Subject: Heavy-lift octocopter drone

Hello,

We are a small firm that builds lifting equipment to order, each machine for one customer. Forestry crews, line builders and mountain huts ask us for a way to lift loads over ground that no vehicle reaches. Please design an electric, radio-controlled drone with eight arms. We expect to build about 50 a year.

It must lift 36 kg, which arrives on its own hook and hangs on the drone's centreline. We need five minutes of loaded hover, at no more than about 11 kW. Our customers' chargers are for 44.4 V batteries.

In flight it may measure 3.3 m across the propellers. Taken apart with hand tools it travels in a van, so no piece may be larger than 1.7 x 1.1 x 1.1 m. Two people carry it, so we want at most 45 kg ready to fly without its load. It has to stand on a 15 degree slope, and a hard landing of 11 g must not shake the batteries loose.

Safety comes first. If any one motor or any one battery fails, the pilot must still be able to steer the drone down with its load. The pilot must be able to stop all the motors even if the autopilot hangs. On the ground, the crew needs a way to make the motors dead by hand that they can see. They change batteries without tools, and the owner replaces a damaged arm on site.

It works outdoors in summer heat, and a shower may catch it. At dusk it should be visible from every side.

This is a premium product. Cost comes after lift and safety, but it must make sense for 50 a year.

Kind regards

---

**What 36 kg in the air asks for**

I start from a budget of 42.4 kg without the load. The parts and cables add up to about 51 kg, so I size everything for that: 51 + 36 = 87 kg, or 853 N. Each arm then carries 853 / 8 = 107 N in hover. The other cases are a stopped motor, a lost battery and 11 g on the batteries.

**Eight pairs of rotors, not eight rotors**

Eight single rotors would be simpler. Within 3.3 m they could be about 870 mm across, with more disc area, seen from above, than I end up with. But if one stops, the opposite one must throttle back for balance, and six carry 853 / 6 = 142 N each. Scaled from my propeller, that takes about 5.5 N m without a break.

Two rotors on each arm, turning opposite ways, avoid this. If one stops, its partner can give 118 N on fresh batteries against the 107 N needed. Later in the flight the other arms take up the difference. The price is some lift lost in the lower rotor.

The rotor axes stand at 1,100 mm radius, so neighbours are 842 mm apart. A 786 mm propeller leaves 56 mm between tips, and the span is 2 x (1,100 + 393) = 2,986 mm.

**Motor and propeller**

| Per rotor | Needed | Given |
|---|---|---|
| Loaded hover, 2,570 rpm | 60 N, 2.1 N m | 3.3 N m rated |
| Full thrust, 3,600 rpm | 118 N, 4.1 N m | 5.2 N m peak |

The 60 N is half of an arm's 107 N, plus about an eighth for the lift lost in the pair. The motor is wound for 100 rpm/V, so it gives 60 / (2π x 100) = 0.095 N m per ampere. Hover takes 22 A, and the 60 A controller covers the peak. It drives the propeller directly. Full thrust is above the continuous rating and is for short moments only.

Two 12 x 24 x 6 bearings stand 18 mm apart. A solid ring takes the thrust to one of them. A wave washer pushes the same way with 55 N, so the loaded bearing sees at most 118 + 55 = 173 N.

The blades are moulded in PPS with 40% glass, which stays stiff when warm and wet, where nylon softens. At full speed a blade pulls with about 1.8 kN. Through the eye that is 1,800 / 127 mm² = 14 MPa on average, and roughly three times as much at the edge of the hole. With what the pull leaves of the lift's bending, I estimate 68 MPa there, against about 160 MPa to break. Repeated load and heat aren't in that; the blade's fatigue life is still to be worked out.

**Twin-tube arms that come off**

Each arm is two 7075 tubes, 30 x 1.2 mm and 68 mm apart. One tube of the same wall and mass would be 59 mm wide, twice the width in the rotors' air. With two, each motor has its own tube, and its leads run inside.

Full thrust of both motors gives 236 N x 0.698 m = 165 N m at the outer face of the outer root block. Even if the tubes bent separately, that is 82,400 / 752 = 110 MPa, far below the yield of 7075. Laminate liners back the thin walls under the root and motor clamps.

Hinged arms would fold faster. But the hinges would carry up to 165 / 0.068 = 2.4 kN, and any wear there would tilt two rotors. Instead, each arm slides into two milled root blocks up to its yoke, and is clamped and locked by screws.

**The hub, and where the load hangs**

Two 4 mm laminate plates sandwich the root blocks. With their middles 122 mm apart, they take an arm's moment as a push and pull of 165 / 0.122 = 1.4 kN, about 5 MPa in the lobe over each arm. Phenolic laminate also insulates, which matters under live terminals.

An eye in the middle of the bottom plate would be the obvious place for the load. But 353 N there would bend the plate by about 11 mm, even if it were clamped at the inner blocks. So four cords run between opposite yokes and cross under the battery rack, where the load's hook takes them. Each yoke carries 353 / 8 = 44 N of the weight.

**Two feeds on one bus**

One large battery would be lighter in plugs and switches, but its failure drops everything. Two 44.4 V, 15 Ah packs work in parallel, each with its own plug, 350 A fuse and solid-state switch. Hover takes 11,000 / 44.4 = 248 A, or 124 A from each. One pack alone carries a loaded hover with an estimated 300 A, within its fuse's 350 A. For moments it can give 15 x 30 = 450 A.

Two power boards, joined by four brass posts, feed sixteen outlets. Each outlet has its own 60 A fuse, so a shorted motor circuit stops only one rotor. Plus and minus leads run side by side to keep their field away from the compass, which stands on a mast.

The receiver is wired straight to both main switches, so the pilot's stop doesn't pass through the autopilot. Two yellow loop keys on the top plate disable the drives by hand.

**Standing on the ground**

Four posts and four leaning legs stand on two cross tubes, whose rubber-soled ends stand on the ground 647 mm apart. Two 1,470 mm skids lie above them and catch the drone if it rocks. The centre of gravity lies below the arms' mid-height of 730 mm, so it tips at atan(323 / 730) = 24 degrees or more.

At 11 g the packs press with 6.4 x 9.81 x 11 = 690 N. At worst, the tray sags 4 mm onto its two rails and loads them right under the packs. Each 16 x 0.9 mm rail then sees 172.5 N x 0.282 m = 49 N m, or 320 MPa. That is high, but below the yield of 7075.

**Making fifty a year**

Flat plates are routed from laminate or laser-cut from aluminium, and frame tubes are sawn from stock. Blocks, yokes and seats are milled, and motor feet and caps turned. Tube fittings with several directions are printed in nylon powder, which needs no tooling. Only the blades, 800 a year of each hand, and the lamp lenses have moulds. Motors' electrical parts, controllers, radios, plugs and packs are bought.

**Assembly and service**

The bottom plate gets its sockets, switches and fuses, then the root blocks. Finished arms slide in, boards and deck are stacked, and the top plate and panels close the hub. The landing frame, packs and propellers follow.

To change a pack, the crew pulls two plugs and opens the straps. To take off an arm, they remove two side panels, pull five plugs, ease two clamp screws, take out two lock screws and untie the sling from the yoke.

**Against the brief**

- 36 kg payload: met by calculation. Lift is estimated at 1,640 N on fresh packs and 1,350 N on half-spent ones, 1.9 and 1.6 times the weight. To be flown. Mountain huts lie in thinner air, which these sums leave out: how high must it fly?
- Five minutes at 11 kW: with 83% of the charge usable, 1,332 Wh x 0.83 / 11 kW = 6 minutes. The power is an estimate with no margin; to be tested.
- 44.4 V: met.
- 3.3 m span: met, 2.99 m.
- Van: met. The body is 1,474 x 886 x 901 mm, and an arm with its propellers in line is about 1,250 mm long.
- 45 kg: missed, at about 51 kg. Metal tubes, 16 complete drives and doubled power gear cost this. Carbon tubes would save only about 3 of the 6 kg. Would you let the crew carry the packs separately? That leaves 51 - 6.4 = 44.6 kg, so close to 45 that the finished drone must be weighed.
- 15 degree slope: met, 24 degrees.
- 11 g: the rails hold by calculation; the straps, the printed fittings and the landing frame are to be tested.
- One motor or battery lost: one feed lifts an estimated 1,060 N late in the flight, 1.24 times the weight. A stopped motor's partner needs about 4.1 x 107 / 118 = 3.7 N m to carry its arm alone, above its 3.3 N m rating, so the way down must be short. After five minutes' hover, a pack left alone has 15 x 0.83 - 124 x 5 / 60 = 2.1 Ah to use, 25 s at 300 A. The descent must be timed, and the packs enlarged to cover it. To be tested.
- Stop without autopilot: met. It is energised to stop, so a broken lead leaves the motors running and the autopilot has to land. Before each flight, the autopilot therefore keeps the motors locked until the pilot's stop has cut the bus and all sixteen controllers have fallen silent.
- Dead by hand: open. The motors are dead only with both keys out. Pulling one would leave live propellers, so a short cord ties the two together, and neither comes away alone. A key that works loose stays on the cord, at most 0.64 m from the hub's axis, and the blades begin at 0.71 m. A single key for both switches would be simpler, but losing it in flight would stop every motor. Both keys stand at least 1.49 - 0.22 = 1.27 m inside the circle round all the propellers, so the crew would reach over live blades: a cut-off within reach from outside must be added.
- Batteries without tools: met.
- Arm replaced on site: met, though stripping all eight for the van is slow.
- Heat and showers: to be tested. The M8 terminals are covered, but the hub is open at its sides and its boards can get wet. A short there could drop drone and load. So each board is coated with its lugs bolted on and only its sockets and contact faces masked, and the upper post screws are brushed over after stacking. The top plate's slots would let rain straight onto the boards, so a 0.5 mm polycarbonate sheet, routed to shape, is glued over them, which makes the hub warmer.
- Visible at dusk: a lamp on every arm; range to be tested.
- Cost: not costed; parts and hours for 50 a year still have to be priced.

Three weak spots remain. The bus itself is not doubled, so a short across it stops every rotor: its insulation must be proved before release. The arms' first vibration, estimated at 35 Hz, lies between empty and loaded hover speed, so every rotor must be balanced, and the swing that is left worked out against the tubes' fatigue strength; if it is too much, the arms must be stiffer. Blade flutter is estimated to start at 4,700 rpm, 1.3 times full speed, and needs a spin test.

The coating, the outlets' fuses and the stop check have no shape in the model that follows. I won't release a drone for flight before it is coated and its stop check has worked; the weight and the flying height wait for your answer.

design.py (build123d, millimetres) builds the pieces and their assembly, and ends with product, the parts list, where each made piece names the folder of its shop programs. Part 1 of 4:

FILE: design.py
"""Heavy-lift multirotor: eight twin-tube arms, sixteen rotors in coaxial pairs, a tube landing frame with a battery rack."""

import math

from build123d import *


# ---------------------------------------------------------------- layout
ROTOR_RADIUS = 1100  # hub axis to rotor axis
ARM_COUNT = 8
ARM_STEP = 360 / ARM_COUNT
ARM_Z = 730  # midway between an arm's two tubes
TUBE_PITCH = 68
HEADING = 45  # direction of the skids
LEAD_IN = 0.5
BLADE_ANGLES = [119, 66, 52, 169, 178, 57, 127, 11, 120, 66, 52, 158, 19, 56, 133, 9]  # upper rotors, then lower
UPPER_SPIN = [1, -1, -1, 1, 1, -1, -1, 1]  # 1 is anticlockwise from above; the lower rotor turns the other way

# ---------------------------------------------------------------- screws
PITCH = {3: 0.5, 4: 0.7, 5: 0.8, 6: 1, 8: 1.25}
CLEAR = {3: 3.4, 4: 4.5, 5: 5.5, 6: 6.6, 8: 8.4}
BOARD_HOLE = {3: 3.2, 4: 4.3}
WASHER = {3: (3.2, 7, 0.5), 4: (4.3, 9, 0.8), 6: (6.4, 12, 1.6)}  # ISO 7089: bore, diameter, thickness
SPRING_WASHER = {6: (6.4, 14, 1.5), 8: (8.4, 18, 2)}  # DIN 6796
CAP_HEAD = {3: (5.5, 2.5), 4: (7, 3), 5: (8.5, 4), 6: (10, 5)}  # ISO 4762: diameter, key
BUTTON_HEAD = {3: (5.7, 1.65, 2), 4: (7.6, 2.2, 2.5), 5: (9.5, 2.75, 3), 6: (10.5, 3.3, 4)}  # ISO 7380: diameter, height, key
LOCK_NUT = {3: (5.5, 2.4, 4), 4: (7, 3.2, 5), 5: (8, 4.7, 6.2), 6: (10, 5.2, 7), 8: (13, 6.8, 9.2)}  # ISO 10511: flats, hexagon, height

# ---------------------------------------------------------------- hub
PLATE_T = 4
HUB_Z = 661  # underside of the bottom plate
HUB_INSIDE = 118
FLOOR_Z = HUB_Z + PLATE_T
ROOF_Z = FLOOR_Z + HUB_INSIDE
TOP_Z = ROOF_Z + PLATE_T
TOP_APOTHEM, BOTTOM_APOTHEM = 372, 378
LOBE_END, LOBE_W, PLATE_CORNER = 422, 76, 8
LOBE_NOTCH_R, LOBE_NOTCH_Y, LOBE_NOTCH_W, LOBE_NOTCH_CORNER, LOBE_EAR_CORNER = 404, 15, 22, 6, 3  # the bottom plate is cut back under each yoke, where the taut sling passes
RAY_SLOT = (84, 64, 8)  # middle radius, length, width
ARM_SLOT = (208, 64, 16)
MID_SLOT = (163, 60, 16)
CROSS_SLOTS = [(262, 110, 14), (296, 140, 14), (330, 170, 14)]
SLOT_COVER = (345, 0.5)  # apothem and thickness of the sheet that keeps rain out of the top plate's slots
LEG_ARMS = [2, 3, 6, 7]  # the arms over the legs, in the order of QUARTERS
FLOOR_SLOTS = [((190, 90, 44), [0, 3, 4, 7]), ((325, 70, 24), LEG_ARMS)]  # and the arms that have one under them
FLOOR_WINDOW = (305, 130, 56)  # behind the front and the back panel
PANEL_OUT, PANEL_W, PANEL_T, PANEL_CORNER = 365, 246, 2, 1.1
TAB_X, TAB_W, TAB_SLOT = 70, 20, (26, 2.5)
TAB_DOWN, PANEL_LIFT = 2.5, 3  # unscrewed, a panel lifts out of the bottom plate's slots and pulls straight out
PANEL_NOTCH = (10, 16)  # its lower corners pass the root blocks' feet
HEX_FLATS, HEX_ROW, HEX_COLUMN, HEX_COLUMNS, HEX_CORNER = 17, 23, 20, 11, 2.5
PANEL_SCREW_Z = 47
PANEL_POST = 10  # square bar behind each panel
PANEL_POST_R = PANEL_OUT - PANEL_T - PANEL_POST / 2
PANEL_POST_TAP = 7.5
KEY_SPOTS = [(-126, -69), (177, 138)]
KEY_W, KEY_T, KEY_H = 21, 11, 26  # XT90
KEY_EYE = (6, 18)  # diameter and height of the eye for the cord that ties the two keys together
KEY_BASE, KEY_SCREW_X, KEY_WINDOW = 7, 17, (KEY_W + 1.5, KEY_T + 1.5, 2.5)
MAST_D, MAST_WALL, MAST_TOP = 16, 1, 897
MAST_FLANGE_D, MAST_FLANGE_T, MAST_BOSS_D, MAST_FOOT_H = 36, 4, 23, 18
MAST_L = MAST_TOP - TOP_Z - MAST_FLANGE_T
MAST_SCREW_R, MAST_LOCK_Z, MAST_CABLE_D = 14.5, 12, 12.5  # the foot's hole clears a grommet in the top plate
MAST_PIN, MAST_PIN_Z = (3, 6), 14  # a pin in the foot and a rib on the antenna keep the compass on its heading
MAST_NOTCH_W, MAST_NOTCHES = MAST_PIN[0] + 0.1, (12.5, 6)  # depth at the foot and at the top
GNSS_D, GNSS_T = 28, 4
ANTENNA_SPOTS = [(-270, -200), (-176, -150), (239, -215), (280, -190)]
ANTENNA_DROP, ANTENNA_BALL, SMA_D, SMA_HOLE = 88, 22, 6.35, 6.5  # 1/4-36 SMA bulkhead

# ---------------------------------------------------------------- arms
TUBE_D, TUBE_WALL = 30, 1.2
TUBE_BORE = 30.1
TUBE_START, TUBE_END = 252, 1132
LINER_D, LINER_WALL, ROOT_LINER, TIP_LINER = 27.3, 1, 270, 70  # back the tube under the clamps
BLOCK_RADII = (264, 394)
BLOCK_T, BLOCK_W, BLOCK_FOOT_W, BLOCK_FOOT_H = 16, 50, 68, 14
BLOCK_WAIST, BLOCK_NOTCH, BLOCK_ARCH, BLOCK_FILLET = 25, 22, (40, 9), 5.5
BLOCK_TOP_Y, BLOCK_FOOT_Y, BLOCK_TAP = 20, 28, 9
ROOT_SCREW = 6
LOCK_HOLE, LINER_HOLE = 4.2, 6  # an M4 screw of the outer root block and one of the tie block enter each tube, and place and clock it
CLAMP_SLOT = 7  # joins the two bores, so that screws across it close both
YOKE_START, YOKE_L = BLOCK_RADII[1] + BLOCK_T / 2, 100
YOKE_W, YOKE_CORNER, YOKE_WEB = 34, 12, 5
YOKE_SLOTS, YOKE_SLOT = (24, 36, 48, 60), (28, 7)
SLING_SLOTS, SLING_CHAMFER = YOKE_SLOTS[-2:], 1  # the two outer slots take the sling; their edges are chamfered for it
YOKE_LUG_H, YOKE_LUG_X, YOKE_LUG_FILLET = 10, 86, 3.5
YOKE_LUG_T = YOKE_W - 2 * YOKE_CORNER
YOKE_KEEL = 16  # under the inboard end; on an arm that is upside down it meets the top plate
YOKE_BOLT_Z = TUBE_PITCH / 2 + YOKE_W / 2 + YOKE_LUG_H / 2
SLIT = 1.5
TIE_R, TIE_T, TIE_W, TIE_H, TIE_CORNER = 955, 24, 44, 110, 14
TIE_SCREW_Z, TIE_SINK_D, TIE_SINK = 9, 9.5, 10
ESC_R, ESC_L, ESC_W, ESC_H = 1005, 68, 37, 16
ESC_FLANGE, ESC_SCREW_Y, ESC_NOZZLE_X, ESC_NOZZLE_D = 3, 15.5, 24, 18  # the hole passes an XT60 plug
ESC_BOOT_END = 9.5  # from the tube's axis
PHASE_PLUG, PHASE_NOSE, PHASE_PITCH = (12, 21, 8), 7, 6.5  # in the controller's end, level with the seat's deck
SADDLE_L, SADDLE_D, SADDLE_BORE, SADDLE_W, SADDLE_TOP, SADDLE_SIDE, SADDLE_TAP = 28, 33, 30.2, 39, 18, 12, 8
SEAT_BACK, SEAT_NOSE, SEAT_W, SEAT_CORNER = 34, 38, 35, 8
SEAT_LIP_D = 26
SEAT_DECK, SEAT_DECK_T, SEAT_DECK_W, SEAT_DECK_L, SEAT_RECESS = 23, 4, 58, 32, 4
SEAT_EAR_W, SEAT_EAR_Z, SEAT_SCREW_Z, SEAT_SCREW_X, SEAT_SLIT_Y = 18, -28, -23, (-18, 16), 3.5
POD_PLATE_T, POD_PLATE_RIM, POD_PLATE_WAIST, POD_PLATE_CORNER = 2, (8, 5), (18, 12), 3  # the rim lies round the four bolts; length and height of the waist
LAMP_D, LAMP_BRIDGE, LAMP_BOARD_T = 36, 14, 1.6
LAMP_SCREW = TUBE_PITCH / 2 + SEAT_SCREW_Z
LAMP_TAP = 8
LENS_R, LENS_H, LENS_WALL = 19, 13.5, 2

# ---------------------------------------------------------------- motor; heights from the seat's deck
MOTOR_D = 88
FOOT_BOSS_D, FOOT_BOSS_H, FOOT_TOP = 58, 7, 9.5
FOOT_PILOT_D, FOOT_PILOT_H, FOOT_PILOT_PLAY = 30, 1.5, 0.05
FOOT_SHOULDER_D, FOOT_TUBE_TOP, FOOT_BORE = 36, 28, 21
FOOT_SCREW_R, FOOT_SCREW_ANGLE = 25, 66  # four M4 on a 50 mm circle
FOOT_VENT_R, FOOT_VENT_W, FOOT_VENT_ANGLE, VENTS = 35, 9, 32, 6
BEARING_BORE, BEARING_D, BEARING_W, BEARING_RING = 12, 24, 6, 15.8  # 6901 ZZ with C3 clearance
BALL_D, BALL_CIRCLE = 3.2, (BEARING_BORE + BEARING_D) / 2
BEARING_SEAT, JOURNAL = BEARING_D - 0.01, BEARING_BORE - 0.01  # M7 and g5: the outer rings are pressed in, the shaft slides in by hand
BEARING_Z = (4, FOOT_TUBE_TOP - BEARING_W)
STATOR_D, STATOR_BORE, STATOR_Z, STATOR_STACK, STATOR_SLOTS, COIL_OVER = 76, 32, 13, 15, 36, 2
TOOTH_W = 2.8
BOND = 0.05  # glue gap on the diameter
RING_D, RING_BORE, RING_Z, RING_H = 84, 81, 11, 20
MAGNET_T, POLES = 2, 42
CAP_Z = RING_Z + RING_H
CAP_T, CAP_SPIGOT, CAP_HOLLOW_D, CAP_CEILING, CAP_NOSE_D = 4, 2, 77, 32, 15.5
CAP_BOSS_D, CAP_TOP = 30, 44
CAP_OUTLETS, CAP_OUTLET_W, CAP_OUTLET_H = 2 * VENTS, 6, 2  # cooling air leaves through slots under the rim
CAP_WINDOW_R, CAP_SPOKE, CAP_WINDOW_CORNER = (19, 36), 7, 3.5
SHAFT_END, SHAFT_HEAD_D, SHAFT_HEAD_T, SHAFT_PRESS = -0.5, 16, 2, 0.04
CIRCLIP_T, GROOVE_D, GROOVE_W = 1, 11.5, 1.1  # DIN 471 12 x 1
SHIM_T, WAVE_H = 0.5, 0.5  # the wave washer as fitted
END_GAP = SHIM_T + WAVE_H  # outside each bearing: a solid ring fills the one that the thrust closes, shim and wave washer the other
CIRCLIP_Z, CAP_NOSE_Z = BEARING_Z[0] - END_GAP - CIRCLIP_T, FOOT_TUBE_TOP + END_GAP

# ---------------------------------------------------------------- propeller
PILOT_D, PILOT_PLAY, PROP_SCREW_R = 10, 0.03, 11.5  # 10 mm pilot, four M3 on a 23 mm circle
PROP_PLATE_T, PROP_PLATE_D, PROP_PLATE_END = 3, 32, 20
BLADE_BOLT_R, BLADE_ROOT_D, BLADE_ROOT_T, BLADE_BOLT_HOLE = 31, 30, 6, 5.1
BLADE_EYE_D, BLADE_EYE_T = 19, 9  # a boss on both faces strengthens the eye
BLADE_WASHER_D, BLADE_WASHER_BORE, BLADE_WASHER_T = 20, 12.4, 1
SPACER_H = BLADE_EYE_T + 2 * BLADE_WASHER_T
BUSH_D, BUSH_PLAY, BUSH_L = 12, 0.2, SPACER_H - 0.4  # short of the plates, so that the bolt sets the blade's friction
PROP_STACK = 2 * PROP_PLATE_T + SPACER_H
BLADE_Z = CAP_TOP + PROP_STACK / 2
BLADE_ROWS = [  # from the bolt, leading edge across and high, chord in plan, pitch angle, thickness, land at the edges, camber
    (15, 15, 0, 30, 0, 6, 6, 0), (26, 15.5, 0.3, 32, 3, 5.8, 4.2, 0), (39, 16.5, 1.2, 38, 10, 5.5, 2, 0.3), (53, 18.5, 2.4, 48, 16, 5.1, 0.8, 0.9),
    (69, 21, 3, 57, 17.5, 4.6, 0.8, 1.5), (91, 22.5, 3, 61, 16.5, 4.2, 0.8, 2), (119, 22.5, 3, 60, 14.5, 3.9, 0.8, 2.2), (153, 21.5, 2.8, 56, 12.5, 3.7, 0.8, 2.2),
    (191, 19.5, 2.5, 51, 10.5, 3.5, 0.8, 2.1), (231, 17, 2.2, 45, 9, 3.2, 0.8, 2), (269, 14.5, 2, 39, 8, 2.8, 0.8, 1.8), (301, 12, 1.9, 33, 7.2, 2.5, 0.8, 1.5),
    (327, 9.5, 1.8, 27, 6.8, 2.1, 0.8, 1.2), (345, 7, 1.7, 22, 6.5, 1.8, 0.8, 0.9), (356, 4.5, 1.6, 17, 6.5, 1.5, 0.8, 0.6), (362, 1, 1.3, 10, 6.5, 1.3, 0.8, 0.2)]
AIRFOIL = [(0, 0), (0.04, 0.45), (0.12, 0.78), (0.3, 1), (0.5, 0.9), (0.75, 0.55), (1, 0)]  # share of the chord, share of the thickness

# ---------------------------------------------------------------- landing frame; u runs along the skids, v across
CROSS_D, CROSS_L, CROSS_Z = 20, 880, 17
FOOT_CAP_D, FOOT_SOLE_W = 26, 14  # the rubber soles keep the printed fittings 4 mm off the ground
SKID_D, SKID_L, SKID_Z = 20, 1470, CROSS_Z + 22
LEG_D, LEG_LEAN, POST_D, POST_V = 20, 15.5, 25, 155
FRAME_WALL = 0.9
LEG_TOP_U = BLOCK_RADII[1] * math.sin(math.radians(ARM_STEP / 2))
LEG_V = BLOCK_RADII[1] * math.cos(math.radians(ARM_STEP / 2))
POST_U = LEG_TOP_U + (HUB_Z - SKID_Z) * math.tan(math.radians(LEG_LEAN))
SOCKET_PLAY = 0.1
LEG_FLANGE, LEG_FLANGE_CORNER = (66, 40, 5), 8
LEG_PLINTH_D, LEG_PLINTH_X, LEG_PLINTH, LEG_BARREL_D, LEG_BARREL_FLATS, LEG_BARREL_END = 38, 5, 12.5, 30, 28, 34
LEG_START, LEG_BOLT, LEG_L = 8, 23, 621  # along the leg, from the bottom plate
LEG_CUP, LEG_SPIGOT = 12, 35  # the foot node is bonded round the leg's end and inside it
POST_FLANGE_D, POST_FLANGE_T, POST_SCREW_R, POST_BARREL_D, POST_BARREL_FLATS, POST_BARREL_END, POST_BOLT = 50, 6, 20, 33, 29, 28, 18
POST_END_Z = CROSS_Z + 13
POST_L = HUB_Z - POST_FLANGE_T - POST_END_Z
FITTING_WALL, FITTING_PLAY, FITTING_SLIT, FITTING_DEPTH, FITTING_LEAD_IN = 3, 0.3, 2, 22, 1  # printed fittings
EAR_OUT, EAR_T, EAR_L, EAR_SCREW, NUT_POCKET = 9, 13, 20, 4, 2.5
TEE_L, TEE_EAR, NODE_L, NODE_EAR = 46, 18, 48, 19
RACK_Z, RACK_D, RACK_START, RACK_NODE_L, STRUT_START, STRUT_NODE_L = 468, 16, 17, 48, 15, 30
RACK_BOLT_Z, RACK_BOSS_D, RACK_BOSS_L = 18, 12, 35  # a bolt through each node and its post carries the rack
STRUT_U = LEG_TOP_U + (HUB_Z - RACK_Z) * math.tan(math.radians(LEG_LEAN))
STRUT_ANGLE = math.degrees(math.atan2(LEG_V - POST_V, STRUT_U - POST_U))
STRUT_L = math.floor(math.hypot(LEG_V - POST_V, STRUT_U - POST_U) - RACK_START - STRUT_START)
STRUT_RISE = math.degrees(math.asin(-math.cos(math.radians(STRUT_ANGLE)) * math.sin(math.radians(LEG_LEAN))))
SIDE_TUBE_L, END_TUBE_L = math.floor(2 * (POST_U - RACK_START)), 2 * (POST_V - RACK_START)
RAIL_V, RAIL_L, RAIL_DROP, HANGER_L = 57, 700, 19, 24
RAIL_Z = RACK_Z - RAIL_DROP
TRAY_L, TRAY_W, TRAY_T, TRAY_RISE, TRAY_CORNER = 460, 140, 3, 12, 10
TRAY_CLAMP_U = (100, 215)  # the inner clamps, beside the packs
TRAY_SCREW_V = RAIL_V - RACK_D / 2 - FITTING_WALL - EAR_SCREW
TRAY_WINDOWS = (-180, -135, 135, 180), (70, 26)
TRAY_Z = RAIL_Z + TRAY_RISE
PAD_L, PAD_W, PAD_T = 150, 130, 2
PACK_L, PACK_W, PACK_H, PACK_CORNER, PACK_CAP_WALL, PACK_CAP_DEPTH = 200, 78, 94, 5, 2, 20
PACK_CAP_HOLE, PACK_CAP_HOLE_D, PACK_CAP_BOSS_D, PACK_CAP_CHAMFER = (-26, 7), 7, 16, 1.5  # for the cell taps' lead
PACK_U = PACK_W / 2 + PACK_CAP_WALL + 0.5
PACK_Z = TRAY_Z + TRAY_T + PAD_T
STRAP_V, STRAP_W, STRAP_T, STRAP_SLOT = 22, 20, 1.5, (28, 5)
ROD_D, ROD_V, ROD_START, ROD_CLIP_L, ROD_CLIP_REACH = 5, (35, 120), 14, 12, 55
ROD_L = math.floor(2 * (POST_U - ROD_START))
TIE_SPOTS = [(-1, 230), (-1, 75), (-1, -50), (-1, -110), (-1, -250), (1, 250), (1, -35), (1, -210)]  # cross tube, v
SLEEVE_AT, SLEEVE_L, SLEEVE_D, SLEEVE_PAD = 315, 68, 32, 16  # along the leg
SENDER, BAND_Z, BAND_W, BAND_T = (12, 18, 62), 25, 6, 0.5
TAP_PLUG, TAP_NOSE = (8, 16, 12), (5, 14, 6)  # a pack's cell taps plug into the top of its sender
PLUG_HEAD, PLUG_L, PLUG_PLAY, PLUG_VENT = 2, 12, 0.2, 6
SKID_WALL = 1.2
RUBBER_GRIP = 0.03  # caps, plugs and grommets are that much tight

# ---------------------------------------------------------------- sling of four braided cords
CORD_D, CORD_TURN_R = 5, 23  # and its turn round a yoke's lower socket
KNOT_D, SEIZING = 12, (16, 30)  # stopper knots; diameter and length of the seizing where the cords cross
SLING_SIDES = (1, -1, 1, -1)  # each cord leaves its yokes on the side away from the nearest post or leg
SLING_BOTTOM, SLING_BELLY = 50, 8  # where the lowest cord crosses the hub's axis; each of the others lies on the one before, and bellies out that much further

# ---------------------------------------------------------------- cable ties on the cross tubes and round the lower controllers
CONTROLLER_TIE_X = 11  # from the middle of the saddle
LASHING_BUNDLE = 20  # diameter of the cross tube that it is drawn round
LASHING_W = 4.8  # strap width
LASHING_T = 1.3  # strap thickness
LASHING_HEAD_L = 8  # head length, along the strap
LASHING_HEAD_W = 7.9  # width over all, across the head or its screw eye
LASHING_HEAD_H = 5.6  # head height, outward from the bundle
LASHING_HOLE = 0  # screw hole in the eye, 0 without one
LASHING_EYE_T = 0  # thickness of the eye, 0 without one

# ---------------------------------------------------------------- electrics
COLUMN_R, COLUMN_LOW, COLUMN_HIGH, BUFFER_D, BUFFER_H = 98, 20, 20, 15, 15
POWER_APOTHEM, POWER_T = 110, 2.4
POWER_LEVELS = [FLOOR_Z + COLUMN_LOW + tier * (POWER_T + COLUMN_HIGH) for tier in (1, 0)]  # the upper rotors' board, then the lower rotors'
POLE_Y = 12  # plus lies that far to the left of a feed's middle, minus to the right
LUG_T, LUG_AXIS, LUG_BARREL = 3, 6.5, (12, 20)  # lugs for 35 mm2: palm, height of the barrel's axis, its diameter and length
LUG_X, LUG_PITCH, BOARD_LUG_REACH, LUG_REACH = 46, 16, 32, 38  # a board's lugs have two holes, so that they can't turn
LINK_Y, LINK_FLATS = (46, 16), 13  # pairs of posts join the two boards' plus and their minus
XT60_W, XT60_H, XT60_BODY, XT60_NOSE, XT60_PLUG = 15.5, 8, 9.5, 7.7, 16
XT60_PIN, XT60_TAB = (7.65, 7.2, 2.7), (1.65, 13.5, 1.7, 0.6)  # XT60PW: behind the board's edge, apart, size of the hole; minus is on the chamfered side
SIGNAL_APOTHEM, SIGNAL_T, SIGNAL_Y, SIGNAL_FEED_Y = 104, 1.6, 14, 28
CAN_ARMS, LAMP_ARM = (0, 4), 1  # the hub's flats that take the two buses and the lamps' supply
SIGNAL_Z = POWER_LEVELS[0] + POWER_T + COLUMN_HIGH
DECK_APOTHEM, DECK_T = 104, 2
DECK_Z = SIGNAL_Z + SIGNAL_T + BUFFER_H
AUTOPILOT, RADIO, REGULATOR, SWITCH = (90, 46, 20), (56, 34, 16), (56, 30, 14), (76, 52, 42)  # length, width, height
AUTOPILOT_PORTS, GNSS_PORT, STOP_PORTS, REGULATOR_PORT, SWITCH_PORTS, SENSE_PORT_Z = (-14, 0, 14), 37, (10, -10), 22, (15, 5, -5, -15), 12
RECEIVER_FEEDS, REGULATOR_OUTPUTS = (22, -22), (-8, 0, 8)  # the receiver's two inputs; a regulator's sockets for receiver, flight controller and lamps
RADIO_V, REGULATOR_R, SWITCH_X, UNIT_INSET, UNIT_TAP = 57, 190, 226, 5, 7
TERMINAL_Z, STUD_X, STUD_L, STUD_CHANNEL = 26, 28, 16, (22, 19)  # M8 studs of switch and inlet; a channel keeps each lug from turning
FUSE_PITCH, FUSE_BODY, BAR_W, BAR_T = 51, (29, 19, 11), 17, 2  # MEGA fuse, and the bar beside it
INLET, INLET_X = (20, 46, 3), SWITCH_X + STUD_X + FUSE_PITCH
INLET_WINDOW, INLET_DROP, INLET_SCREW_Y = (INLET[0] + 0.5, INLET[1] + 0.5, INLET[2]), 16, 30
INLET_NOSE, INLET_PLUG = (14, 38, 14), (36, 46, 20)
SENSE_PIN_Y, SENSE_LEAD_Z, SENSE_Y = 15, 4, 45  # the inlet's signal pins, and the way of their lead under the cover to the switch
COVER_WALL, COVER_PLAY, COVER_RIB, COVER_HEM, COVER_CORNER = 2, 0.5, 3, 8, 3  # printed covers over the M8 terminals; the hem stands that far over the floor
COVER_START, COVER_SCREW = 6.5, (11, 19)  # from the switch's middle, where its sockets stay free
GROMMET_HOLE, GROMMET_BORE, GROMMET_LIP = 10, 6, (12, 2)  # for the mast's lead

LOW = (Align.CENTER, Align.CENTER, Align.MIN)
HIGH = (Align.CENTER, Align.CENTER, Align.MAX)


# ================================================================ places
def polar(radius, angle):
    return radius * math.cos(math.radians(angle)), radius * math.sin(math.radians(angle))


def facing(origin, z_dir, x_dir=None):
    """A place at origin whose z points along z_dir."""
    return Plane(origin=origin, x_dir=x_dir, z_dir=z_dir).location


def along_x(x, y=0, z=0):
    """A place whose z runs along x, and whose x points up."""
    return facing((x, y, z), (1, 0, 0), (0, 0, 1))


def on_side(x, y, z):
    """A place on a side face, whose z points away from the plane y = 0."""
    return facing((x, y, z), (0, math.copysign(1, y), 0), (1, 0, 0))


def under(x, y, z):
    """A place whose z points down."""
    return Pos(x, y, z) * Rot(180, 0, 0)


def corners(size):
    """The two screw places of a boxed unit."""
    return [(s * (size[0] / 2 - UNIT_INSET), s * (size[1] / 2 - UNIT_INSET)) for s in (1, -1)]


ARM_ANGLES = [ARM_STEP * (k + 0.5) for k in range(ARM_COUNT)]
QUARTERS = [(1, 1), (-1, 1), (-1, -1), (1, -1)]
FRAME = Rot(0, 0, HEADING)
ARMS = [Rot(0, 0, angle) * Pos(0, 0, ARM_Z) for angle in ARM_ANGLES]
PANELS = [Rot(0, 0, ARM_STEP * k) for k in range(ARM_COUNT)]
TUBES = [arm * Rot(flip, 0, 0) * Pos(0, 0, TUBE_PITCH / 2) for flip in (0, 180) for arm in ARMS]  # z points to the motor
SEATS = [tube * Pos(ROTOR_RADIUS, 0, 0) for tube in TUBES]
MOTORS = [seat * Pos(0, 0, SEAT_DECK) for seat in SEATS]
UPRIGHT = [1] * ARM_COUNT + [-1] * ARM_COUNT
SPINS = UPPER_SPIN + [-spin for spin in UPPER_SPIN]
ROTORS = [motor * Rot(0, 0, up * (blade - arm)) for motor, up, blade, arm in zip(MOTORS, UPRIGHT, BLADE_ANGLES, ARM_ANGLES * 2)]
BEARING_ENDS = (under(0, 0, BEARING_Z[0]), Pos(0, 0, FOOT_TUBE_TOP))  # the inner rings' outer faces, at the circlip and at the cap
THRUST_ENDS = [rotor * BEARING_ENDS[up < 0] for rotor, up in zip(ROTORS, UPRIGHT)]  # an upper rotor pulls on its circlip, a lower one pushes with its cap
SPRING_ENDS = [rotor * BEARING_ENDS[up > 0] for rotor, up in zip(ROTORS, UPRIGHT)]
BLADES = [[Pos((motor * Pos(0, 0, BLADE_Z)).position) * Rot(0, 0, angle + half) * Pos(BLADE_BOLT_R, 0, 0) for half in (0, 180)] for motor, angle in zip(MOTORS, BLADE_ANGLES)]
LAMPS = [arm * along_x(ROTOR_RADIUS + SEAT_NOSE) for arm in ARMS]
LEG_SOCKETS = [FRAME * Pos(u * LEG_TOP_U, v * LEG_V, HUB_Z) * Rot(0, 0, 90 - 90 * u) for u, v in QUARTERS]  # x is the way of the lean
LEG_AXIS = Rot(0, 180 - LEG_LEAN, 0)  # z runs down the leg
LEGS = [socket * LEG_AXIS for socket in LEG_SOCKETS]
POST_SOCKETS = [FRAME * under(u * POST_U, v * POST_V, HUB_Z) for u, v in QUARTERS]
RACK_NODES = [FRAME * facing((u * POST_U, v * POST_V, RACK_Z), (0, 0, u * v), (u, 0, 0)) for u, v in QUARTERS]
STRUTS = [node * Rot(0, 0, STRUT_ANGLE) * along_x(RACK_START) for node in RACK_NODES]
STRUT_NODES = [facing((FRAME * Pos(u * STRUT_U, v * LEG_V, RACK_Z)).position, leg.z_axis.direction, strut.z_axis.direction - leg.z_axis.direction * strut.z_axis.direction.dot(leg.z_axis.direction))
               for (u, v), leg, strut in zip(QUARTERS, LEGS, STRUTS)]
TEES = [FRAME * Pos(u * POST_U, v * POST_V, CROSS_Z) * Rot(0, 0, 90 + 90 * u) for u, v in QUARTERS]
FOOT_NODES = [FRAME * Pos(u * POST_U, v * LEG_V, CROSS_Z) * Rot(0, 0, 90 - 90 * u) for u, v in QUARTERS]
HANGERS = [FRAME * Pos(u * POST_U, v * RAIL_V, RACK_Z) for u, v in QUARTERS]
TRAY_CLAMPS = [FRAME * facing((u * along, v * RAIL_V, RAIL_Z), (-v, 0, 0), (0, -v, 0)) for along in TRAY_CLAMP_U for u, v in QUARTERS]
TRAY_SCREWS = [(u * along, v * TRAY_SCREW_V) for along in TRAY_CLAMP_U for u, v in QUARTERS]
ROD_CLIPS = [FRAME * facing((u * POST_U, v, CROSS_Z), (0, -u, 0), (0, 0, 1)) for v in ROD_V for u in (1, -1)]
SLEEVES = [LEGS[k] * Pos(0, 0, SLEEVE_AT) * Rot(0, 0, 90 * QUARTERS[k][1]) for k in (1, 2)]  # x points to the other leg
TAP_SOCKET = under(-SENDER[0] / 2, 0, -SENDER[2] / 2)
TAP_PLUGS = [sleeve * Pos(-SLEEVE_PAD, 0, 0) * TAP_SOCKET for sleeve in SLEEVES]
PACKS = [FRAME * Pos(u * PACK_U, 0, PACK_Z) for u in (-1, 1)]
HEX_CELLS = [((column - HEX_COLUMNS // 2) * HEX_COLUMN, (row - (3 - column % 2) / 2) * HEX_ROW) for column in range(HEX_COLUMNS) for row in range(4 - column % 2)]
STRAP_SLOTS = [(u * (PACK_U + (PACK_W + STRAP_SLOT[1]) / 2), v * STRAP_V) for u, v in QUARTERS]
COLUMNS = [polar(COLUMN_R, HEADING + 90 * k) for k in range(4)]
SUPPLIES = [Rot(0, 0, turn) for turn in (0, 180)]  # the two packs' feeds; x runs from the hub's axis to the inlet
POWER_BOARDS = [rail * Pos(0, 0, z) for rail, z in zip(SUPPLIES, POWER_LEVELS)]
OUTLETS = [Rot(0, 0, angle) * Pos(POWER_APOTHEM, 0, z + POWER_T) for z in POWER_LEVELS for angle in ARM_ANGLES]
BOARD_LUGS = [board * face for board in POWER_BOARDS for face in (Pos(LUG_X, POLE_Y, POWER_T), under(LUG_X, -POLE_Y, 0))]  # plus on the plus face, minus on the minus face
LUG_BOLTS = [lug * Pos(x, 0, 0) for lug in BOARD_LUGS for x in (0, -LUG_PITCH)]
LINKS = [(0, s * y) for y in LINK_Y for s in (1, -1)]
LINK_ENDS = [Pos(x, y, POWER_LEVELS[0] + POWER_T) for x, y in LINKS] + [under(x, y, POWER_LEVELS[1]) for x, y in LINKS]  # on the upper board, then under the lower one
DECK = FRAME * Pos(0, 0, DECK_Z + DECK_T)
RADIOS = [DECK * Pos(0, v * RADIO_V, 0) for v in (1, -1)]
REGULATORS = [rail * Rot(0, 0, 90) * Pos(REGULATOR_R, 0, FLOOR_Z) for rail in SUPPLIES]
SWITCHES, INLETS = ([rail * Pos(x, 0, FLOOR_Z) for rail in SUPPLIES] for x in (SWITCH_X, INLET_X))
FUSES, MINUS_BARS = ([inlet * Pos(-FUSE_PITCH / 2, y, TERMINAL_Z) for inlet in INLETS] for y in (POLE_Y, -POLE_Y))
SWITCH_LUGS = [switch * Pos(-STUD_X, y, TERMINAL_Z) * Rot(0, 0, 180) for switch in SWITCHES for y in (POLE_Y, -POLE_Y)]
TERMINALS = [link * Pos(s * FUSE_PITCH / 2, 0, BAR_T) for link in FUSES + MINUS_BARS for s in (1, -1)] + [lug * Pos(0, 0, LUG_T) for lug in SWITCH_LUGS]
SWITCH_STUDS = [(x * STUD_X, y * POLE_Y) for x, y in QUARTERS]
INLET_STUDS, INLET_SCREWS = ([(0, y), (0, -y)] for y in (POLE_Y, INLET_SCREW_Y))
COVER_SCREWS = [(x * COVER_SCREW[0], y * COVER_SCREW[1]) for x, y in QUARTERS]
FLOOR_UNIT_SCREWS = [unit * under(x, y, -PLATE_T) for units, spots in ((SWITCHES, corners(SWITCH)), (REGULATORS, corners(REGULATOR)), (INLETS, INLET_SCREWS)) for unit in units for x, y in spots]
FOOT_SCREWS = [(x * polar(FOOT_SCREW_R, FOOT_SCREW_ANGLE)[0], y * polar(FOOT_SCREW_R, FOOT_SCREW_ANGLE)[1]) for x, y in QUARTERS]
PROP_SCREWS = [polar(PROP_SCREW_R, 45 + 90 * k) for k in range(4)]
POST_SCREWS = [polar(POST_SCREW_R, 45 + 90 * k) for k in range(4)]
MAST_SCREWS = [polar(MAST_SCREW_R, 60 + 120 * k) for k in range(3)]
LEG_SCREWS = [(x * polar(BLOCK_FOOT_Y, ARM_STEP / 2)[0], y * polar(BLOCK_FOOT_Y, ARM_STEP / 2)[1]) for x, y in QUARTERS]
LEG_BOLTS = [socket * Pos(x * LEG_SCREWS[0][0], x * u * v * LEG_SCREWS[0][1], 0) for socket, (u, v) in zip(LEG_SOCKETS, QUARTERS) for x in (1, -1)]  # the pair beside the root block

# the split sleeves of each printed fitting: place, tube, length, where its bolt stands along the tube
ACROSS = facing((0, 0, 0), (0, 1, 0), (1, 0, 0))
TEE_SLEEVES = [(ACROSS, CROSS_D, TEE_L, TEE_EAR)]
FOOT_SLEEVES = [(facing((0, 0, 0), (0, -1, 0), (1, 0, 0)), CROSS_D, NODE_L, NODE_EAR), (facing((0, 0, SKID_Z - CROSS_Z), (1, 0, 0), (0, 1, 0)), SKID_D, NODE_L, NODE_EAR)]
RACK_SLEEVES = [(Rot(0, 0, 20), POST_D, RACK_NODE_L, 0)]
STRUT_SLEEVES = [(Pos(0, 0, 0), LEG_D, STRUT_NODE_L, 0)]
HANGER_SLEEVES = [(facing((0, 0, 0), (0, 1, 0), (0, 0, 1)), RACK_D, HANGER_L, 0), (facing((0, 0, -RAIL_DROP), (1, 0, 0), (0, 0, -1)), RACK_D, HANGER_L, 0)]
TRAY_SLEEVES = [(Pos(0, 0, 0), RACK_D, HANGER_L, 0)]
ROD_SLEEVES = [(Pos(0, 0, 0), CROSS_D, ROD_CLIP_L, 0)]
LEG_SLEEVES = [(Pos(0, 0, 0), SLEEVE_D - 2 * FITTING_WALL, SLEEVE_L, 0)]
FITTINGS = [("Post tee", TEES, TEE_SLEEVES), ("Foot node", FOOT_NODES, FOOT_SLEEVES), ("Rack node", RACK_NODES, RACK_SLEEVES), ("Strut node", STRUT_NODES, STRUT_SLEEVES),
            ("Rail hanger", HANGERS, HANGER_SLEEVES), ("Rod clip", ROD_CLIPS, ROD_SLEEVES), ("Leg sleeve", SLEEVES, LEG_SLEEVES)]
EARS = [(name, place * at * Pos(d / 2 + FITTING_WALL + EAR_SCREW, 0, ear)) for name, places, sleeves in FITTINGS for place in places for at, d, _, ear in sleeves]
TRAY_EARS = [clamp * Pos(RAIL_V - TRAY_SCREW_V, 0, 0) for clamp in TRAY_CLAMPS]
EAR_NUT, RACK_NUT = on_side(0, NUT_POCKET - EAR_T / 2, 0), on_side(0, NUT_POCKET - RACK_BOSS_L / 2, RACK_BOLT_Z)  # the floors of the nuts' pockets


# ================================================================ shared features
def turned(outline):
    """A solid of revolution about z from (radius, height) points."""
    with BuildPart() as body:
        with BuildSketch(Plane.XZ):
            Polygon(*outline, align=None)
        revolve(axis=Axis.Z)
    return body.part


def led_in_bore(d, length, ends=2, lead=LEAD_IN):
    """A bore from z = 0 to length, with a lead-in at its start or at both ends."""
    r, far = d / 2, lead * (ends == 2)
    return turned([(0, 0), (r + lead, 0), (r, lead), *([(r, length - far)] if far else []), (r + far, length), (0, length)])


def tapped(d, depth):
    """A blind thread that runs down from z = 0, drilled three pitches deeper."""
    with BuildPart() as hole:
        Cylinder(d / 2, depth, align=HIGH)
        Cylinder((d - PITCH[d]) / 2, depth + 3 * PITCH[d], align=HIGH)
    return hole.part


def tube(d, wall, length, cross_holes=()):
    """A tube along z from 0, with an M4 bolt hole along y at each height of cross_holes."""
    with BuildPart() as stock:
        with BuildSketch():
            Circle(d / 2)
            Circle(d / 2 - wall, mode=Mode.SUBTRACT)
        extrude(amount=length)
        for z in cross_holes:
            with Locations((0, 0, z)):
                Cylinder(CLEAR[4] / 2, 2 * d, rotation=(90, 0, 0), mode=Mode.SUBTRACT)
    return stock.part


def octagon(apothem, corner):
    """An octagon whose flats face the arms."""
    with BuildSketch() as outline:
        RegularPolygon(apothem, ARM_COUNT, major_radius=False)
        fillet(outline.vertices(), corner)
    return outline.sketch


# ================================================================ hub
def hub_outline(apothem, notches=()):
    """An octagon with a lobe over each arm, and the posts' screw holes; notches: the side of each lobe that has one."""
    with BuildSketch() as outline:
        RegularPolygon(apothem, ARM_COUNT, major_radius=False, rotation=ARM_STEP / 2)
        with PolarLocations(LOBE_END - LOBE_W / 2, ARM_COUNT, ARM_STEP / 2):
            Rectangle(LOBE_W, LOBE_W)
        fillet(outline.vertices(), PLATE_CORNER)
        if notches:
            with Locations(*[Rot(0, 0, angle) * Pos(LOBE_END, side * LOBE_NOTCH_Y) for angle, side in zip(ARM_ANGLES, notches)]):
                RectangleRounded(2 * (LOBE_END - LOBE_NOTCH_R), LOBE_NOTCH_W, LOBE_NOTCH_CORNER, mode=Mode.SUBTRACT)
            fillet([v for v in outline.vertices(Select.LAST) if math.hypot(v.X, v.Y) > LOBE_END], LOBE_EAR_CORNER)
        with PolarLocations(PANEL_POST_R, ARM_COUNT):
            Circle(CLEAR[4] / 2, mode=Mode.SUBTRACT)
    return outline.sketch


def make_top_plate():
    outline = hub_outline(TOP_APOTHEM)
    with BuildPart() as plate:
        with BuildSketch():
            add(outline)
            for (radius, length, width), count, start in ((RAY_SLOT, 2 * ARM_COUNT, 0), (ARM_SLOT, ARM_COUNT, ARM_STEP / 2), (MID_SLOT, ARM_COUNT, 0)):
                with PolarLocations(radius, count, start):
                    SlotOverall(length, width, mode=Mode.SUBTRACT)
            for radius, length, width in CROSS_SLOTS:
                with PolarLocations(radius, ARM_COUNT):
                    SlotOverall(length, width, rotation=90, mode=Mode.SUBTRACT)
            for radius in BLOCK_RADII:
                with PolarLocations(radius, ARM_COUNT, ARM_STEP / 2), Locations((0, BLOCK_TOP_Y), (0, -BLOCK_TOP_Y)):
                    Circle(CLEAR[4] / 2, mode=Mode.SUBTRACT)
            Circle(GROMMET_HOLE / 2, mode=Mode.SUBTRACT)
            with Locations(*MAST_SCREWS, *[(x + s * KEY_SCREW_X, y) for x, y in KEY_SPOTS for s in (1, -1)]):
                Circle(CLEAR[3] / 2, mode=Mode.SUBTRACT)
            with Locations(*KEY_SPOTS):
                RectangleRounded(*KEY_WINDOW, mode=Mode.SUBTRACT)
        extrude(amount=PLATE_T)
    return plate.part


def make_slot_cover():
    """A sheet on the top plate, with openings for the mast's foot, the screws' heads and the keys."""
    with BuildPart() as cover:
        with BuildSketch() as outline:
            RegularPolygon(SLOT_COVER[0], ARM_COUNT, major_radius=False, rotation=ARM_STEP / 2)
            fillet(outline.vertices(), PLATE_CORNER)
            Circle(MAST_FLANGE_D / 2 + 2, mode=Mode.SUBTRACT)
            with PolarLocations(BLOCK_RADII[0], ARM_COUNT, ARM_STEP / 2), Locations((0, BLOCK_TOP_Y), (0, -BLOCK_TOP_Y)):
                Circle(BUTTON_HEAD[4][0] / 2 + 1, mode=Mode.SUBTRACT)
            with Locations(*KEY_SPOTS):
                RectangleRounded(2 * KEY_SCREW_X + 10, KEY_T + 5, 3, mode=Mode.SUBTRACT)
        extrude(amount=SLOT_COVER[1])
    return cover.part


def make_bottom_plate():
    outline = hub_outline(BOTTOM_APOTHEM, SLING_SIDES * 2)
    flat = lambda place: (place.position.X, place.position.Y)
    with BuildPart() as plate:
        with BuildSketch():
            add(outline)
            for (radius, length, width), arms in FLOOR_SLOTS:
                with Locations(*[Rot(0, 0, ARM_ANGLES[k]) * Pos(radius, 0) for k in arms]):
                    SlotOverall(length, width, mode=Mode.SUBTRACT)
            with PolarLocations(FLOOR_WINDOW[0], 2, 90):
                SlotOverall(*FLOOR_WINDOW[1:], rotation=90, mode=Mode.SUBTRACT)
            with Locations(*map(flat, INLETS)):
                RectangleRounded(*INLET_WINDOW, mode=Mode.SUBTRACT)
            with PolarLocations(PANEL_OUT - PANEL_T / 2, ARM_COUNT), Locations((0, TAB_X), (0, -TAB_X)):
                SlotOverall(*TAB_SLOT, rotation=90, mode=Mode.SUBTRACT)
            for radius in BLOCK_RADII:
                with PolarLocations(radius, ARM_COUNT, ARM_STEP / 2), Locations((0, BLOCK_FOOT_Y), (0, -BLOCK_FOOT_Y)):
                    Circle(CLEAR[4] / 2, mode=Mode.SUBTRACT)
            with Locations(*COLUMNS, *map(flat, LEG_BOLTS), *[flat(socket * Pos(*spot)) for socket in POST_SOCKETS for spot in POST_SCREWS]):
                Circle(CLEAR[4] / 2, mode=Mode.SUBTRACT)
            with Locations(*map(flat, FLOOR_UNIT_SCREWS)):
                Circle(CLEAR[3] / 2, mode=Mode.SUBTRACT)
            with Locations(*ANTENNA_SPOTS):
                Circle(SMA_HOLE / 2, mode=Mode.SUBTRACT)
        extrude(amount=PLATE_T)
    return plate.part


def hex_cell():
    with BuildSketch() as cell:
        RegularPolygon(HEX_FLATS / 2, 6, major_radius=False)
        fillet(cell.vertices(), HEX_CORNER)
    return cell.sketch


def make_side_panel():
    cell = hex_cell()
    with BuildPart() as panel:
        with BuildSketch() as blank:
            with Locations((0, -PANEL_LIFT / 2)):
                Rectangle(PANEL_W, HUB_INSIDE - PANEL_LIFT)
            with Locations((0, -HUB_INSIDE / 2)):
                with GridLocations(2 * TAB_X, 0, 2, 1):
                    Rectangle(TAB_W, 2 * TAB_DOWN)
                with GridLocations(PANEL_W, 0, 2, 1):
                    Rectangle(2 * PANEL_NOTCH[0], 2 * PANEL_NOTCH[1], mode=Mode.SUBTRACT)
            fillet(blank.vertices(), PANEL_CORNER)
            with Locations(*HEX_CELLS):
                add(cell, mode=Mode.SUBTRACT)
            with Locations((0, PANEL_SCREW_Z), (0, -PANEL_SCREW_Z)):
                Circle(CLEAR[3] / 2, mode=Mode.SUBTRACT)
        extrude(amount=PANEL_T)
    return panel.part


def make_panel_post():
    thread = tapped(4, PANEL_POST_TAP)
    with BuildPart() as post:
        Box(PANEL_POST, PANEL_POST, HUB_INSIDE)
        with Locations(Pos(0, 0, HUB_INSIDE / 2), under(0, 0, -HUB_INSIDE / 2)):
            add(thread, mode=Mode.SUBTRACT)
        with Locations(along_x(0, 0, PANEL_SCREW_Z), along_x(0, 0, -PANEL_SCREW_Z)):
            Cylinder(3 / 2, 2 * PANEL_POST, mode=Mode.SUBTRACT)
    return post.part


MAST_FOOT_OUTSIDE = [(MAST_FLANGE_D / 2, 0), (MAST_FLANGE_D / 2, MAST_FLANGE_T), (MAST_BOSS_D / 2, MAST_FLANGE_T), (MAST_BOSS_D / 2, MAST_FOOT_H - LEAD_IN), (MAST_BOSS_D / 2 - LEAD_IN, MAST_FOOT_H)]
MAST_FOOT_INSIDE = [((MAST_D + SOCKET_PLAY) / 2 + LEAD_IN, MAST_FOOT_H), ((MAST_D + SOCKET_PLAY) / 2, MAST_FOOT_H - LEAD_IN), ((MAST_D + SOCKET_PLAY) / 2, MAST_FLANGE_T), (MAST_CABLE_D / 2, MAST_FLANGE_T), (MAST_CABLE_D / 2, 0)]


def make_mast_foot():
    body = turned(MAST_FOOT_OUTSIDE + MAST_FOOT_INSIDE)
    with BuildPart() as foot:
        add(body)
        with Locations(*MAST_SCREWS):
            Cylinder(3 / 2, MAST_FLANGE_T, align=LOW, mode=Mode.SUBTRACT)
        with Locations(along_x(0, 0, MAST_LOCK_Z)):
            Cylinder(3 / 2, MAST_BOSS_D, align=LOW, mode=Mode.SUBTRACT)
        with Locations(on_side(0, MAST_BOSS_D / 2, MAST_PIN_Z)):
            Cylinder(MAST_PIN[0] / 2, MAST_BOSS_D / 2, align=HIGH, mode=Mode.SUBTRACT)
    return foot.part

def make_mast():
    stock = tube(MAST_D, MAST_WALL, MAST_L)
    with BuildPart() as mast:
        add(stock)
        with BuildSketch(Plane.XZ):
            for end, depth in zip((0, MAST_L), MAST_NOTCHES):
                with Locations((0, end)):
                    SlotOverall(2 * depth, MAST_NOTCH_W, rotation=90)
        extrude(amount=-MAST_D, mode=Mode.SUBTRACT)
    return mast.part


# ================================================================ arms
def twin_bores(length):
    """The two tube bores along x, centred on x = 0."""
    bore = led_in_bore(TUBE_BORE, length)
    with BuildPart() as bores:
        with Locations(along_x(-length / 2, 0, TUBE_PITCH / 2), along_x(-length / 2, 0, -TUBE_PITCH / 2)):
            add(bore)
    return bores.part


def clamp_screw_hole(d, slot_y, width):
    """A hole along y across a slit: tapped on the -y side of slot_y, clear on the +y side."""
    with BuildPart() as hole:
        with Locations(facing((0, slot_y, 0), (0, 1, 0))):
            Cylinder(CLEAR[d] / 2, width, align=LOW)
            Cylinder(d / 2, width, align=HIGH)
    return hole.part


def make_root_block():
    top, bottom = ROOF_Z - ARM_Z, FLOOR_Z - ARM_Z
    bores, cross, thread = twin_bores(BLOCK_T), clamp_screw_hole(ROOT_SCREW, 0, BLOCK_W), tapped(4, BLOCK_TAP)
    with BuildPart() as block:
        with BuildSketch(Plane.YZ) as outline:
            with Locations((0, bottom)):
                Rectangle(BLOCK_W, HUB_INSIDE, align=(Align.CENTER, Align.MIN))
                Rectangle(BLOCK_FOOT_W, BLOCK_FOOT_H, align=(Align.CENTER, Align.MIN))
            fillet([v for v in outline.vertices() if abs(v.X) == BLOCK_W / 2 and v.Y < 0], BLOCK_FILLET)
            with Locations((0, bottom)):
                RectangleRounded(BLOCK_ARCH[0], 2 * BLOCK_ARCH[1], BLOCK_FILLET, mode=Mode.SUBTRACT)
            with GridLocations(BLOCK_WAIST + BLOCK_W, 0, 2, 1):
                RectangleRounded(BLOCK_W, BLOCK_NOTCH, BLOCK_FILLET, mode=Mode.SUBTRACT)
            Rectangle(CLAMP_SLOT, TUBE_PITCH, mode=Mode.SUBTRACT)
        extrude(amount=BLOCK_T / 2, both=True)
        add([bores, cross], mode=Mode.SUBTRACT)
        with Locations(*[place for s in (1, -1) for place in (Pos(0, s * BLOCK_TOP_Y, top), under(0, s * BLOCK_FOOT_Y, bottom))]):
            add(thread, mode=Mode.SUBTRACT)
        with Locations(*[on_side(0, s * BLOCK_W / 2, s * TUBE_PITCH / 2) for s in (1, -1)]):
            Cylinder(4 / 2, BLOCK_W / 2, align=HIGH, mode=Mode.SUBTRACT)  # the tubes' lock screws
    return block.part


def yoke_side():
    """The yoke seen from the side: both sockets with their clamp lugs, and the keel."""
    height = TUBE_PITCH + YOKE_W
    with BuildSketch() as side:
        Rectangle(YOKE_L, height, align=(Align.MIN, Align.CENTER))
        with Locations((YOKE_L, 0)):
            Rectangle(2 * (YOKE_L - YOKE_LUG_X), height + 2 * YOKE_LUG_H, align=(Align.MAX, Align.CENTER))
        Rectangle(YOKE_KEEL, height / 2 + YOKE_LUG_H, align=(Align.MIN, Align.MAX))
        fillet([v for v in side.vertices() if v.X > 0], YOKE_LUG_FILLET)
    return side.sketch


def make_root_yoke():
    side, bores = yoke_side(), twin_bores(YOKE_L)
    with BuildPart() as yoke:
        with BuildSketch(Plane.YZ):
            with GridLocations(0, TUBE_PITCH, 1, 2):
                RectangleRounded(YOKE_W, YOKE_W, YOKE_CORNER)
            Rectangle(YOKE_WEB, TUBE_PITCH)
        extrude(amount=YOKE_L)
        with BuildSketch(Plane.XZ):
            add(side)
            Rectangle(2 * YOKE_L, TUBE_PITCH, mode=Mode.SUBTRACT)
        extrude(amount=YOKE_LUG_T / 2, both=True)
        with BuildSketch(Plane.XZ):
            with Locations(*[(x, 0) for x in YOKE_SLOTS]):
                SlotOverall(*YOKE_SLOT, rotation=90)
            with Locations((YOKE_LUG_X, YOKE_BOLT_Z), (YOKE_LUG_X, -YOKE_BOLT_Z)):
                Circle(CLEAR[4] / 2)
        extrude(amount=YOKE_W, both=True, mode=Mode.SUBTRACT)
        rims = [wire for web in yoke.faces().filter_by(Plane.XZ) for wire in web.inner_wires() if round(wire.bounding_box().center().X) in SLING_SLOTS]
        chamfer([edge for rim in rims for edge in rim.edges()], SLING_CHAMFER)
        with Locations((YOKE_L / 2, 0, 0)):
            add(bores, mode=Mode.SUBTRACT)
            with Locations((0, 0, TUBE_PITCH), (0, 0, -TUBE_PITCH)):
                Box(YOKE_L, SLIT, TUBE_PITCH, mode=Mode.SUBTRACT)
    return yoke.part


def make_tie_block():
    bores, cross = twin_bores(TIE_T), clamp_screw_hole(5, 0, TIE_W)
    with BuildPart() as block:
        with BuildSketch(Plane.YZ):
            RectangleRounded(TIE_W, TIE_H, TIE_CORNER)
            Rectangle(CLAMP_SLOT, TUBE_PITCH, mode=Mode.SUBTRACT)
        extrude(amount=TIE_T / 2, both=True)
        add(bores, mode=Mode.SUBTRACT)
        with Locations((0, 0, TIE_SCREW_Z), (0, 0, -TIE_SCREW_Z)):
            add(cross, mode=Mode.SUBTRACT)
            with Locations(on_side(0, TIE_W / 2, 0)):
                Cylinder(TIE_SINK_D / 2, TIE_SINK, align=HIGH, mode=Mode.SUBTRACT)
        with Locations(Pos(0, 0, TIE_H / 2), under(0, 0, -TIE_H / 2)):
            Cylinder(4 / 2, TUBE_D / 2, align=HIGH, mode=Mode.SUBTRACT)  # the tubes' lock screws
    return block.part


ROOT_LOCK = facing((0, 0, BLOCK_RADII[1] - TUBE_START), (0, -1, 0))  # in tube and liner, toward the outer root block's lock screw


def make_arm_tube():
    stock = tube(TUBE_D, TUBE_WALL, TUBE_END - TUBE_START)
    with BuildPart() as arm:
        add(stock)
        with Locations(along_x(0, 0, ESC_R + ESC_NOZZLE_X - TUBE_START)):
            Cylinder(ESC_NOZZLE_D / 2, TUBE_D, align=LOW, mode=Mode.SUBTRACT)  # the controller's leads enter here
        with Locations(along_x(0, 0, TIE_R - TUBE_START), ROOT_LOCK):
            Cylinder(LOCK_HOLE / 2, TUBE_D, align=LOW, mode=Mode.SUBTRACT)
    return arm.part


def make_root_liner():
    stock = tube(LINER_D, LINER_WALL, ROOT_LINER)
    with BuildPart() as liner:
        add(stock)
        with Locations(ROOT_LOCK):
            Cylinder(LINER_HOLE / 2, TUBE_D, align=LOW, mode=Mode.SUBTRACT)
    return liner.part


def make_tip_liner():
    return tube(LINER_D, LINER_WALL, TIP_LINER)


def saddle_outline(*above):
    """The saddle seen along its tube; above: further corners of one side, over its top."""
    knee = (SADDLE_W / 2, SADDLE_TOP - SADDLE_SIDE)
    touch = polar(SADDLE_D / 2, math.degrees(math.atan2(knee[1], knee[0]) - math.acos(SADDLE_D / 2 / math.hypot(*knee))))
    half = [touch, knee, (knee[0], SADDLE_TOP), *above]
    with BuildSketch() as outline:
        with BuildLine():
            Polyline(*half, *[(-y, z) for y, z in half[::-1]])
            ThreePointArc((-touch[0], touch[1]), (0, -SADDLE_D / 2), touch)
        make_face()
    return outline.sketch


def make_controller_saddle():
    outline, bore, thread = saddle_outline(), led_in_bore(SADDLE_BORE, SADDLE_L), tapped(3, SADDLE_TAP)
    with BuildPart() as saddle:
        with BuildSketch(Plane.YZ):
            add(outline)
        extrude(amount=SADDLE_L / 2, both=True)
        with Locations(along_x(-SADDLE_L / 2)):
            add(bore, mode=Mode.SUBTRACT)
        with Locations((0, ESC_SCREW_Y, SADDLE_TOP), (0, -ESC_SCREW_Y, SADDLE_TOP)):
            add(thread, mode=Mode.SUBTRACT)
    return saddle.part


def seat_deck():
    with BuildSketch() as deck:
        half = [(SEAT_NOSE, SEAT_W / 2), (SEAT_DECK_L / 2, SEAT_DECK_W / 2), (-SEAT_DECK_L / 2, SEAT_DECK_W / 2), (-SEAT_BACK, SEAT_W / 2)]
        Polygon(*half, *[(x, -y) for x, y in half[::-1]], align=None)
    return deck.sketch


def make_motor_seat():
    depth = SEAT_BACK + TUBE_END - ROTOR_RADIUS
    deck, bore, thread = seat_deck(), led_in_bore(TUBE_BORE, depth, ends=1), tapped(3, LAMP_TAP)
    with BuildPart() as seat:
        with BuildSketch(Plane.YZ.offset(-SEAT_BACK)) as section:
            with Locations((0, -SEAT_W / 2)):
                Rectangle(SEAT_W, SEAT_W / 2 + SEAT_DECK, align=(Align.CENTER, Align.MIN))
            fillet(section.vertices().group_by(Axis.Y)[0], SEAT_CORNER)
            Rectangle(SEAT_EAR_W, -SEAT_EAR_Z, align=(Align.CENTER, Align.MAX))
        extrude(amount=SEAT_BACK + SEAT_NOSE)
        with BuildSketch(Plane.XY.offset(SEAT_DECK)):
            add(deck)
        extrude(amount=-SEAT_DECK_T)
        with Locations(along_x(-SEAT_BACK)):
            add(bore, mode=Mode.SUBTRACT)
            Cylinder(SEAT_LIP_D / 2, SEAT_BACK + SEAT_NOSE, align=LOW, mode=Mode.SUBTRACT)  # the tube stops on this lip
        with Locations((0, SEAT_SLIT_Y, 0)):
            Box(4 * SEAT_NOSE, SLIT, -SEAT_EAR_Z, align=(Align.CENTER, Align.MIN, Align.MAX), mode=Mode.SUBTRACT)
        with Locations(*[(x, 0, SEAT_SCREW_Z) for x in SEAT_SCREW_X]):
            Cylinder(CLEAR[4] / 2, SEAT_W, rotation=(90, 0, 0), mode=Mode.SUBTRACT)
        with Locations((0, 0, SEAT_DECK)):
            Cylinder(FOOT_PILOT_D / 2, SEAT_RECESS, align=HIGH, mode=Mode.SUBTRACT)
            with Locations(*FOOT_SCREWS):
                Cylinder(CLEAR[4] / 2, SEAT_DECK_T, align=HIGH, mode=Mode.SUBTRACT)
        with Locations(along_x(SEAT_NOSE, 0, SEAT_SCREW_Z)):
            add(thread, mode=Mode.SUBTRACT)
    return seat.part


POD_BOLTS = [(x * (SEAT_SCREW_X[1] - SEAT_SCREW_X[0]) / 2, y * (TUBE_PITCH / 2 + SEAT_SCREW_Z)) for x, y in QUARTERS]


def make_pod_plate():
    """One on each side of an arm's two seats: their clamp bolts pass through both, so that the two motors stand on one axis."""
    length, height = (2 * (bolt + rim) for bolt, rim in zip(POD_BOLTS[0], POD_PLATE_RIM))
    with BuildPart() as plate:
        with BuildSketch() as outline:
            Rectangle(length, height)
            with GridLocations(0, POD_PLATE_WAIST[1] + height, 1, 2):
                Rectangle(POD_PLATE_WAIST[0], height, mode=Mode.SUBTRACT)
            fillet(outline.vertices(), POD_PLATE_CORNER)
            with Locations(*POD_BOLTS):
                Circle(LOCK_HOLE / 2, mode=Mode.SUBTRACT)
        extrude(amount=POD_PLATE_T)
    return plate.part


def make_lamp_board():
    with BuildPart() as board:
        with BuildSketch() as outline:
            with GridLocations(TUBE_PITCH, 0, 2, 1):
                Circle(LAMP_D / 2)
            Rectangle(TUBE_PITCH, LAMP_BRIDGE)
            fillet([v for v in outline.vertices() if abs(v.Y) > 1], 1.5)
            with GridLocations(2 * LAMP_SCREW, 0, 2, 1):
                Circle(BOARD_HOLE[3] / 2, mode=Mode.SUBTRACT)
        extrude(amount=LAMP_BOARD_T)
    return board.part


def make_lamp_lens():
    with BuildPart() as lens:
        Box(TUBE_PITCH, LAMP_BRIDGE, LENS_WALL, align=LOW)
        with Locations((TUBE_PITCH / 2, 0, LENS_H - LENS_R), (-TUBE_PITCH / 2, 0, LENS_H - LENS_R)):
            Sphere(LENS_R, rotation=(90, 0, 0))
            Sphere(LENS_R - LENS_WALL, rotation=(90, 0, 0), mode=Mode.SUBTRACT)
        split(bisect_by=Plane.XY)
        with GridLocations(2 * LAMP_SCREW, 0, 2, 1):
            Cylinder(CLEAR[3] / 2, LENS_WALL, align=LOW, mode=Mode.SUBTRACT)
    return lens.part
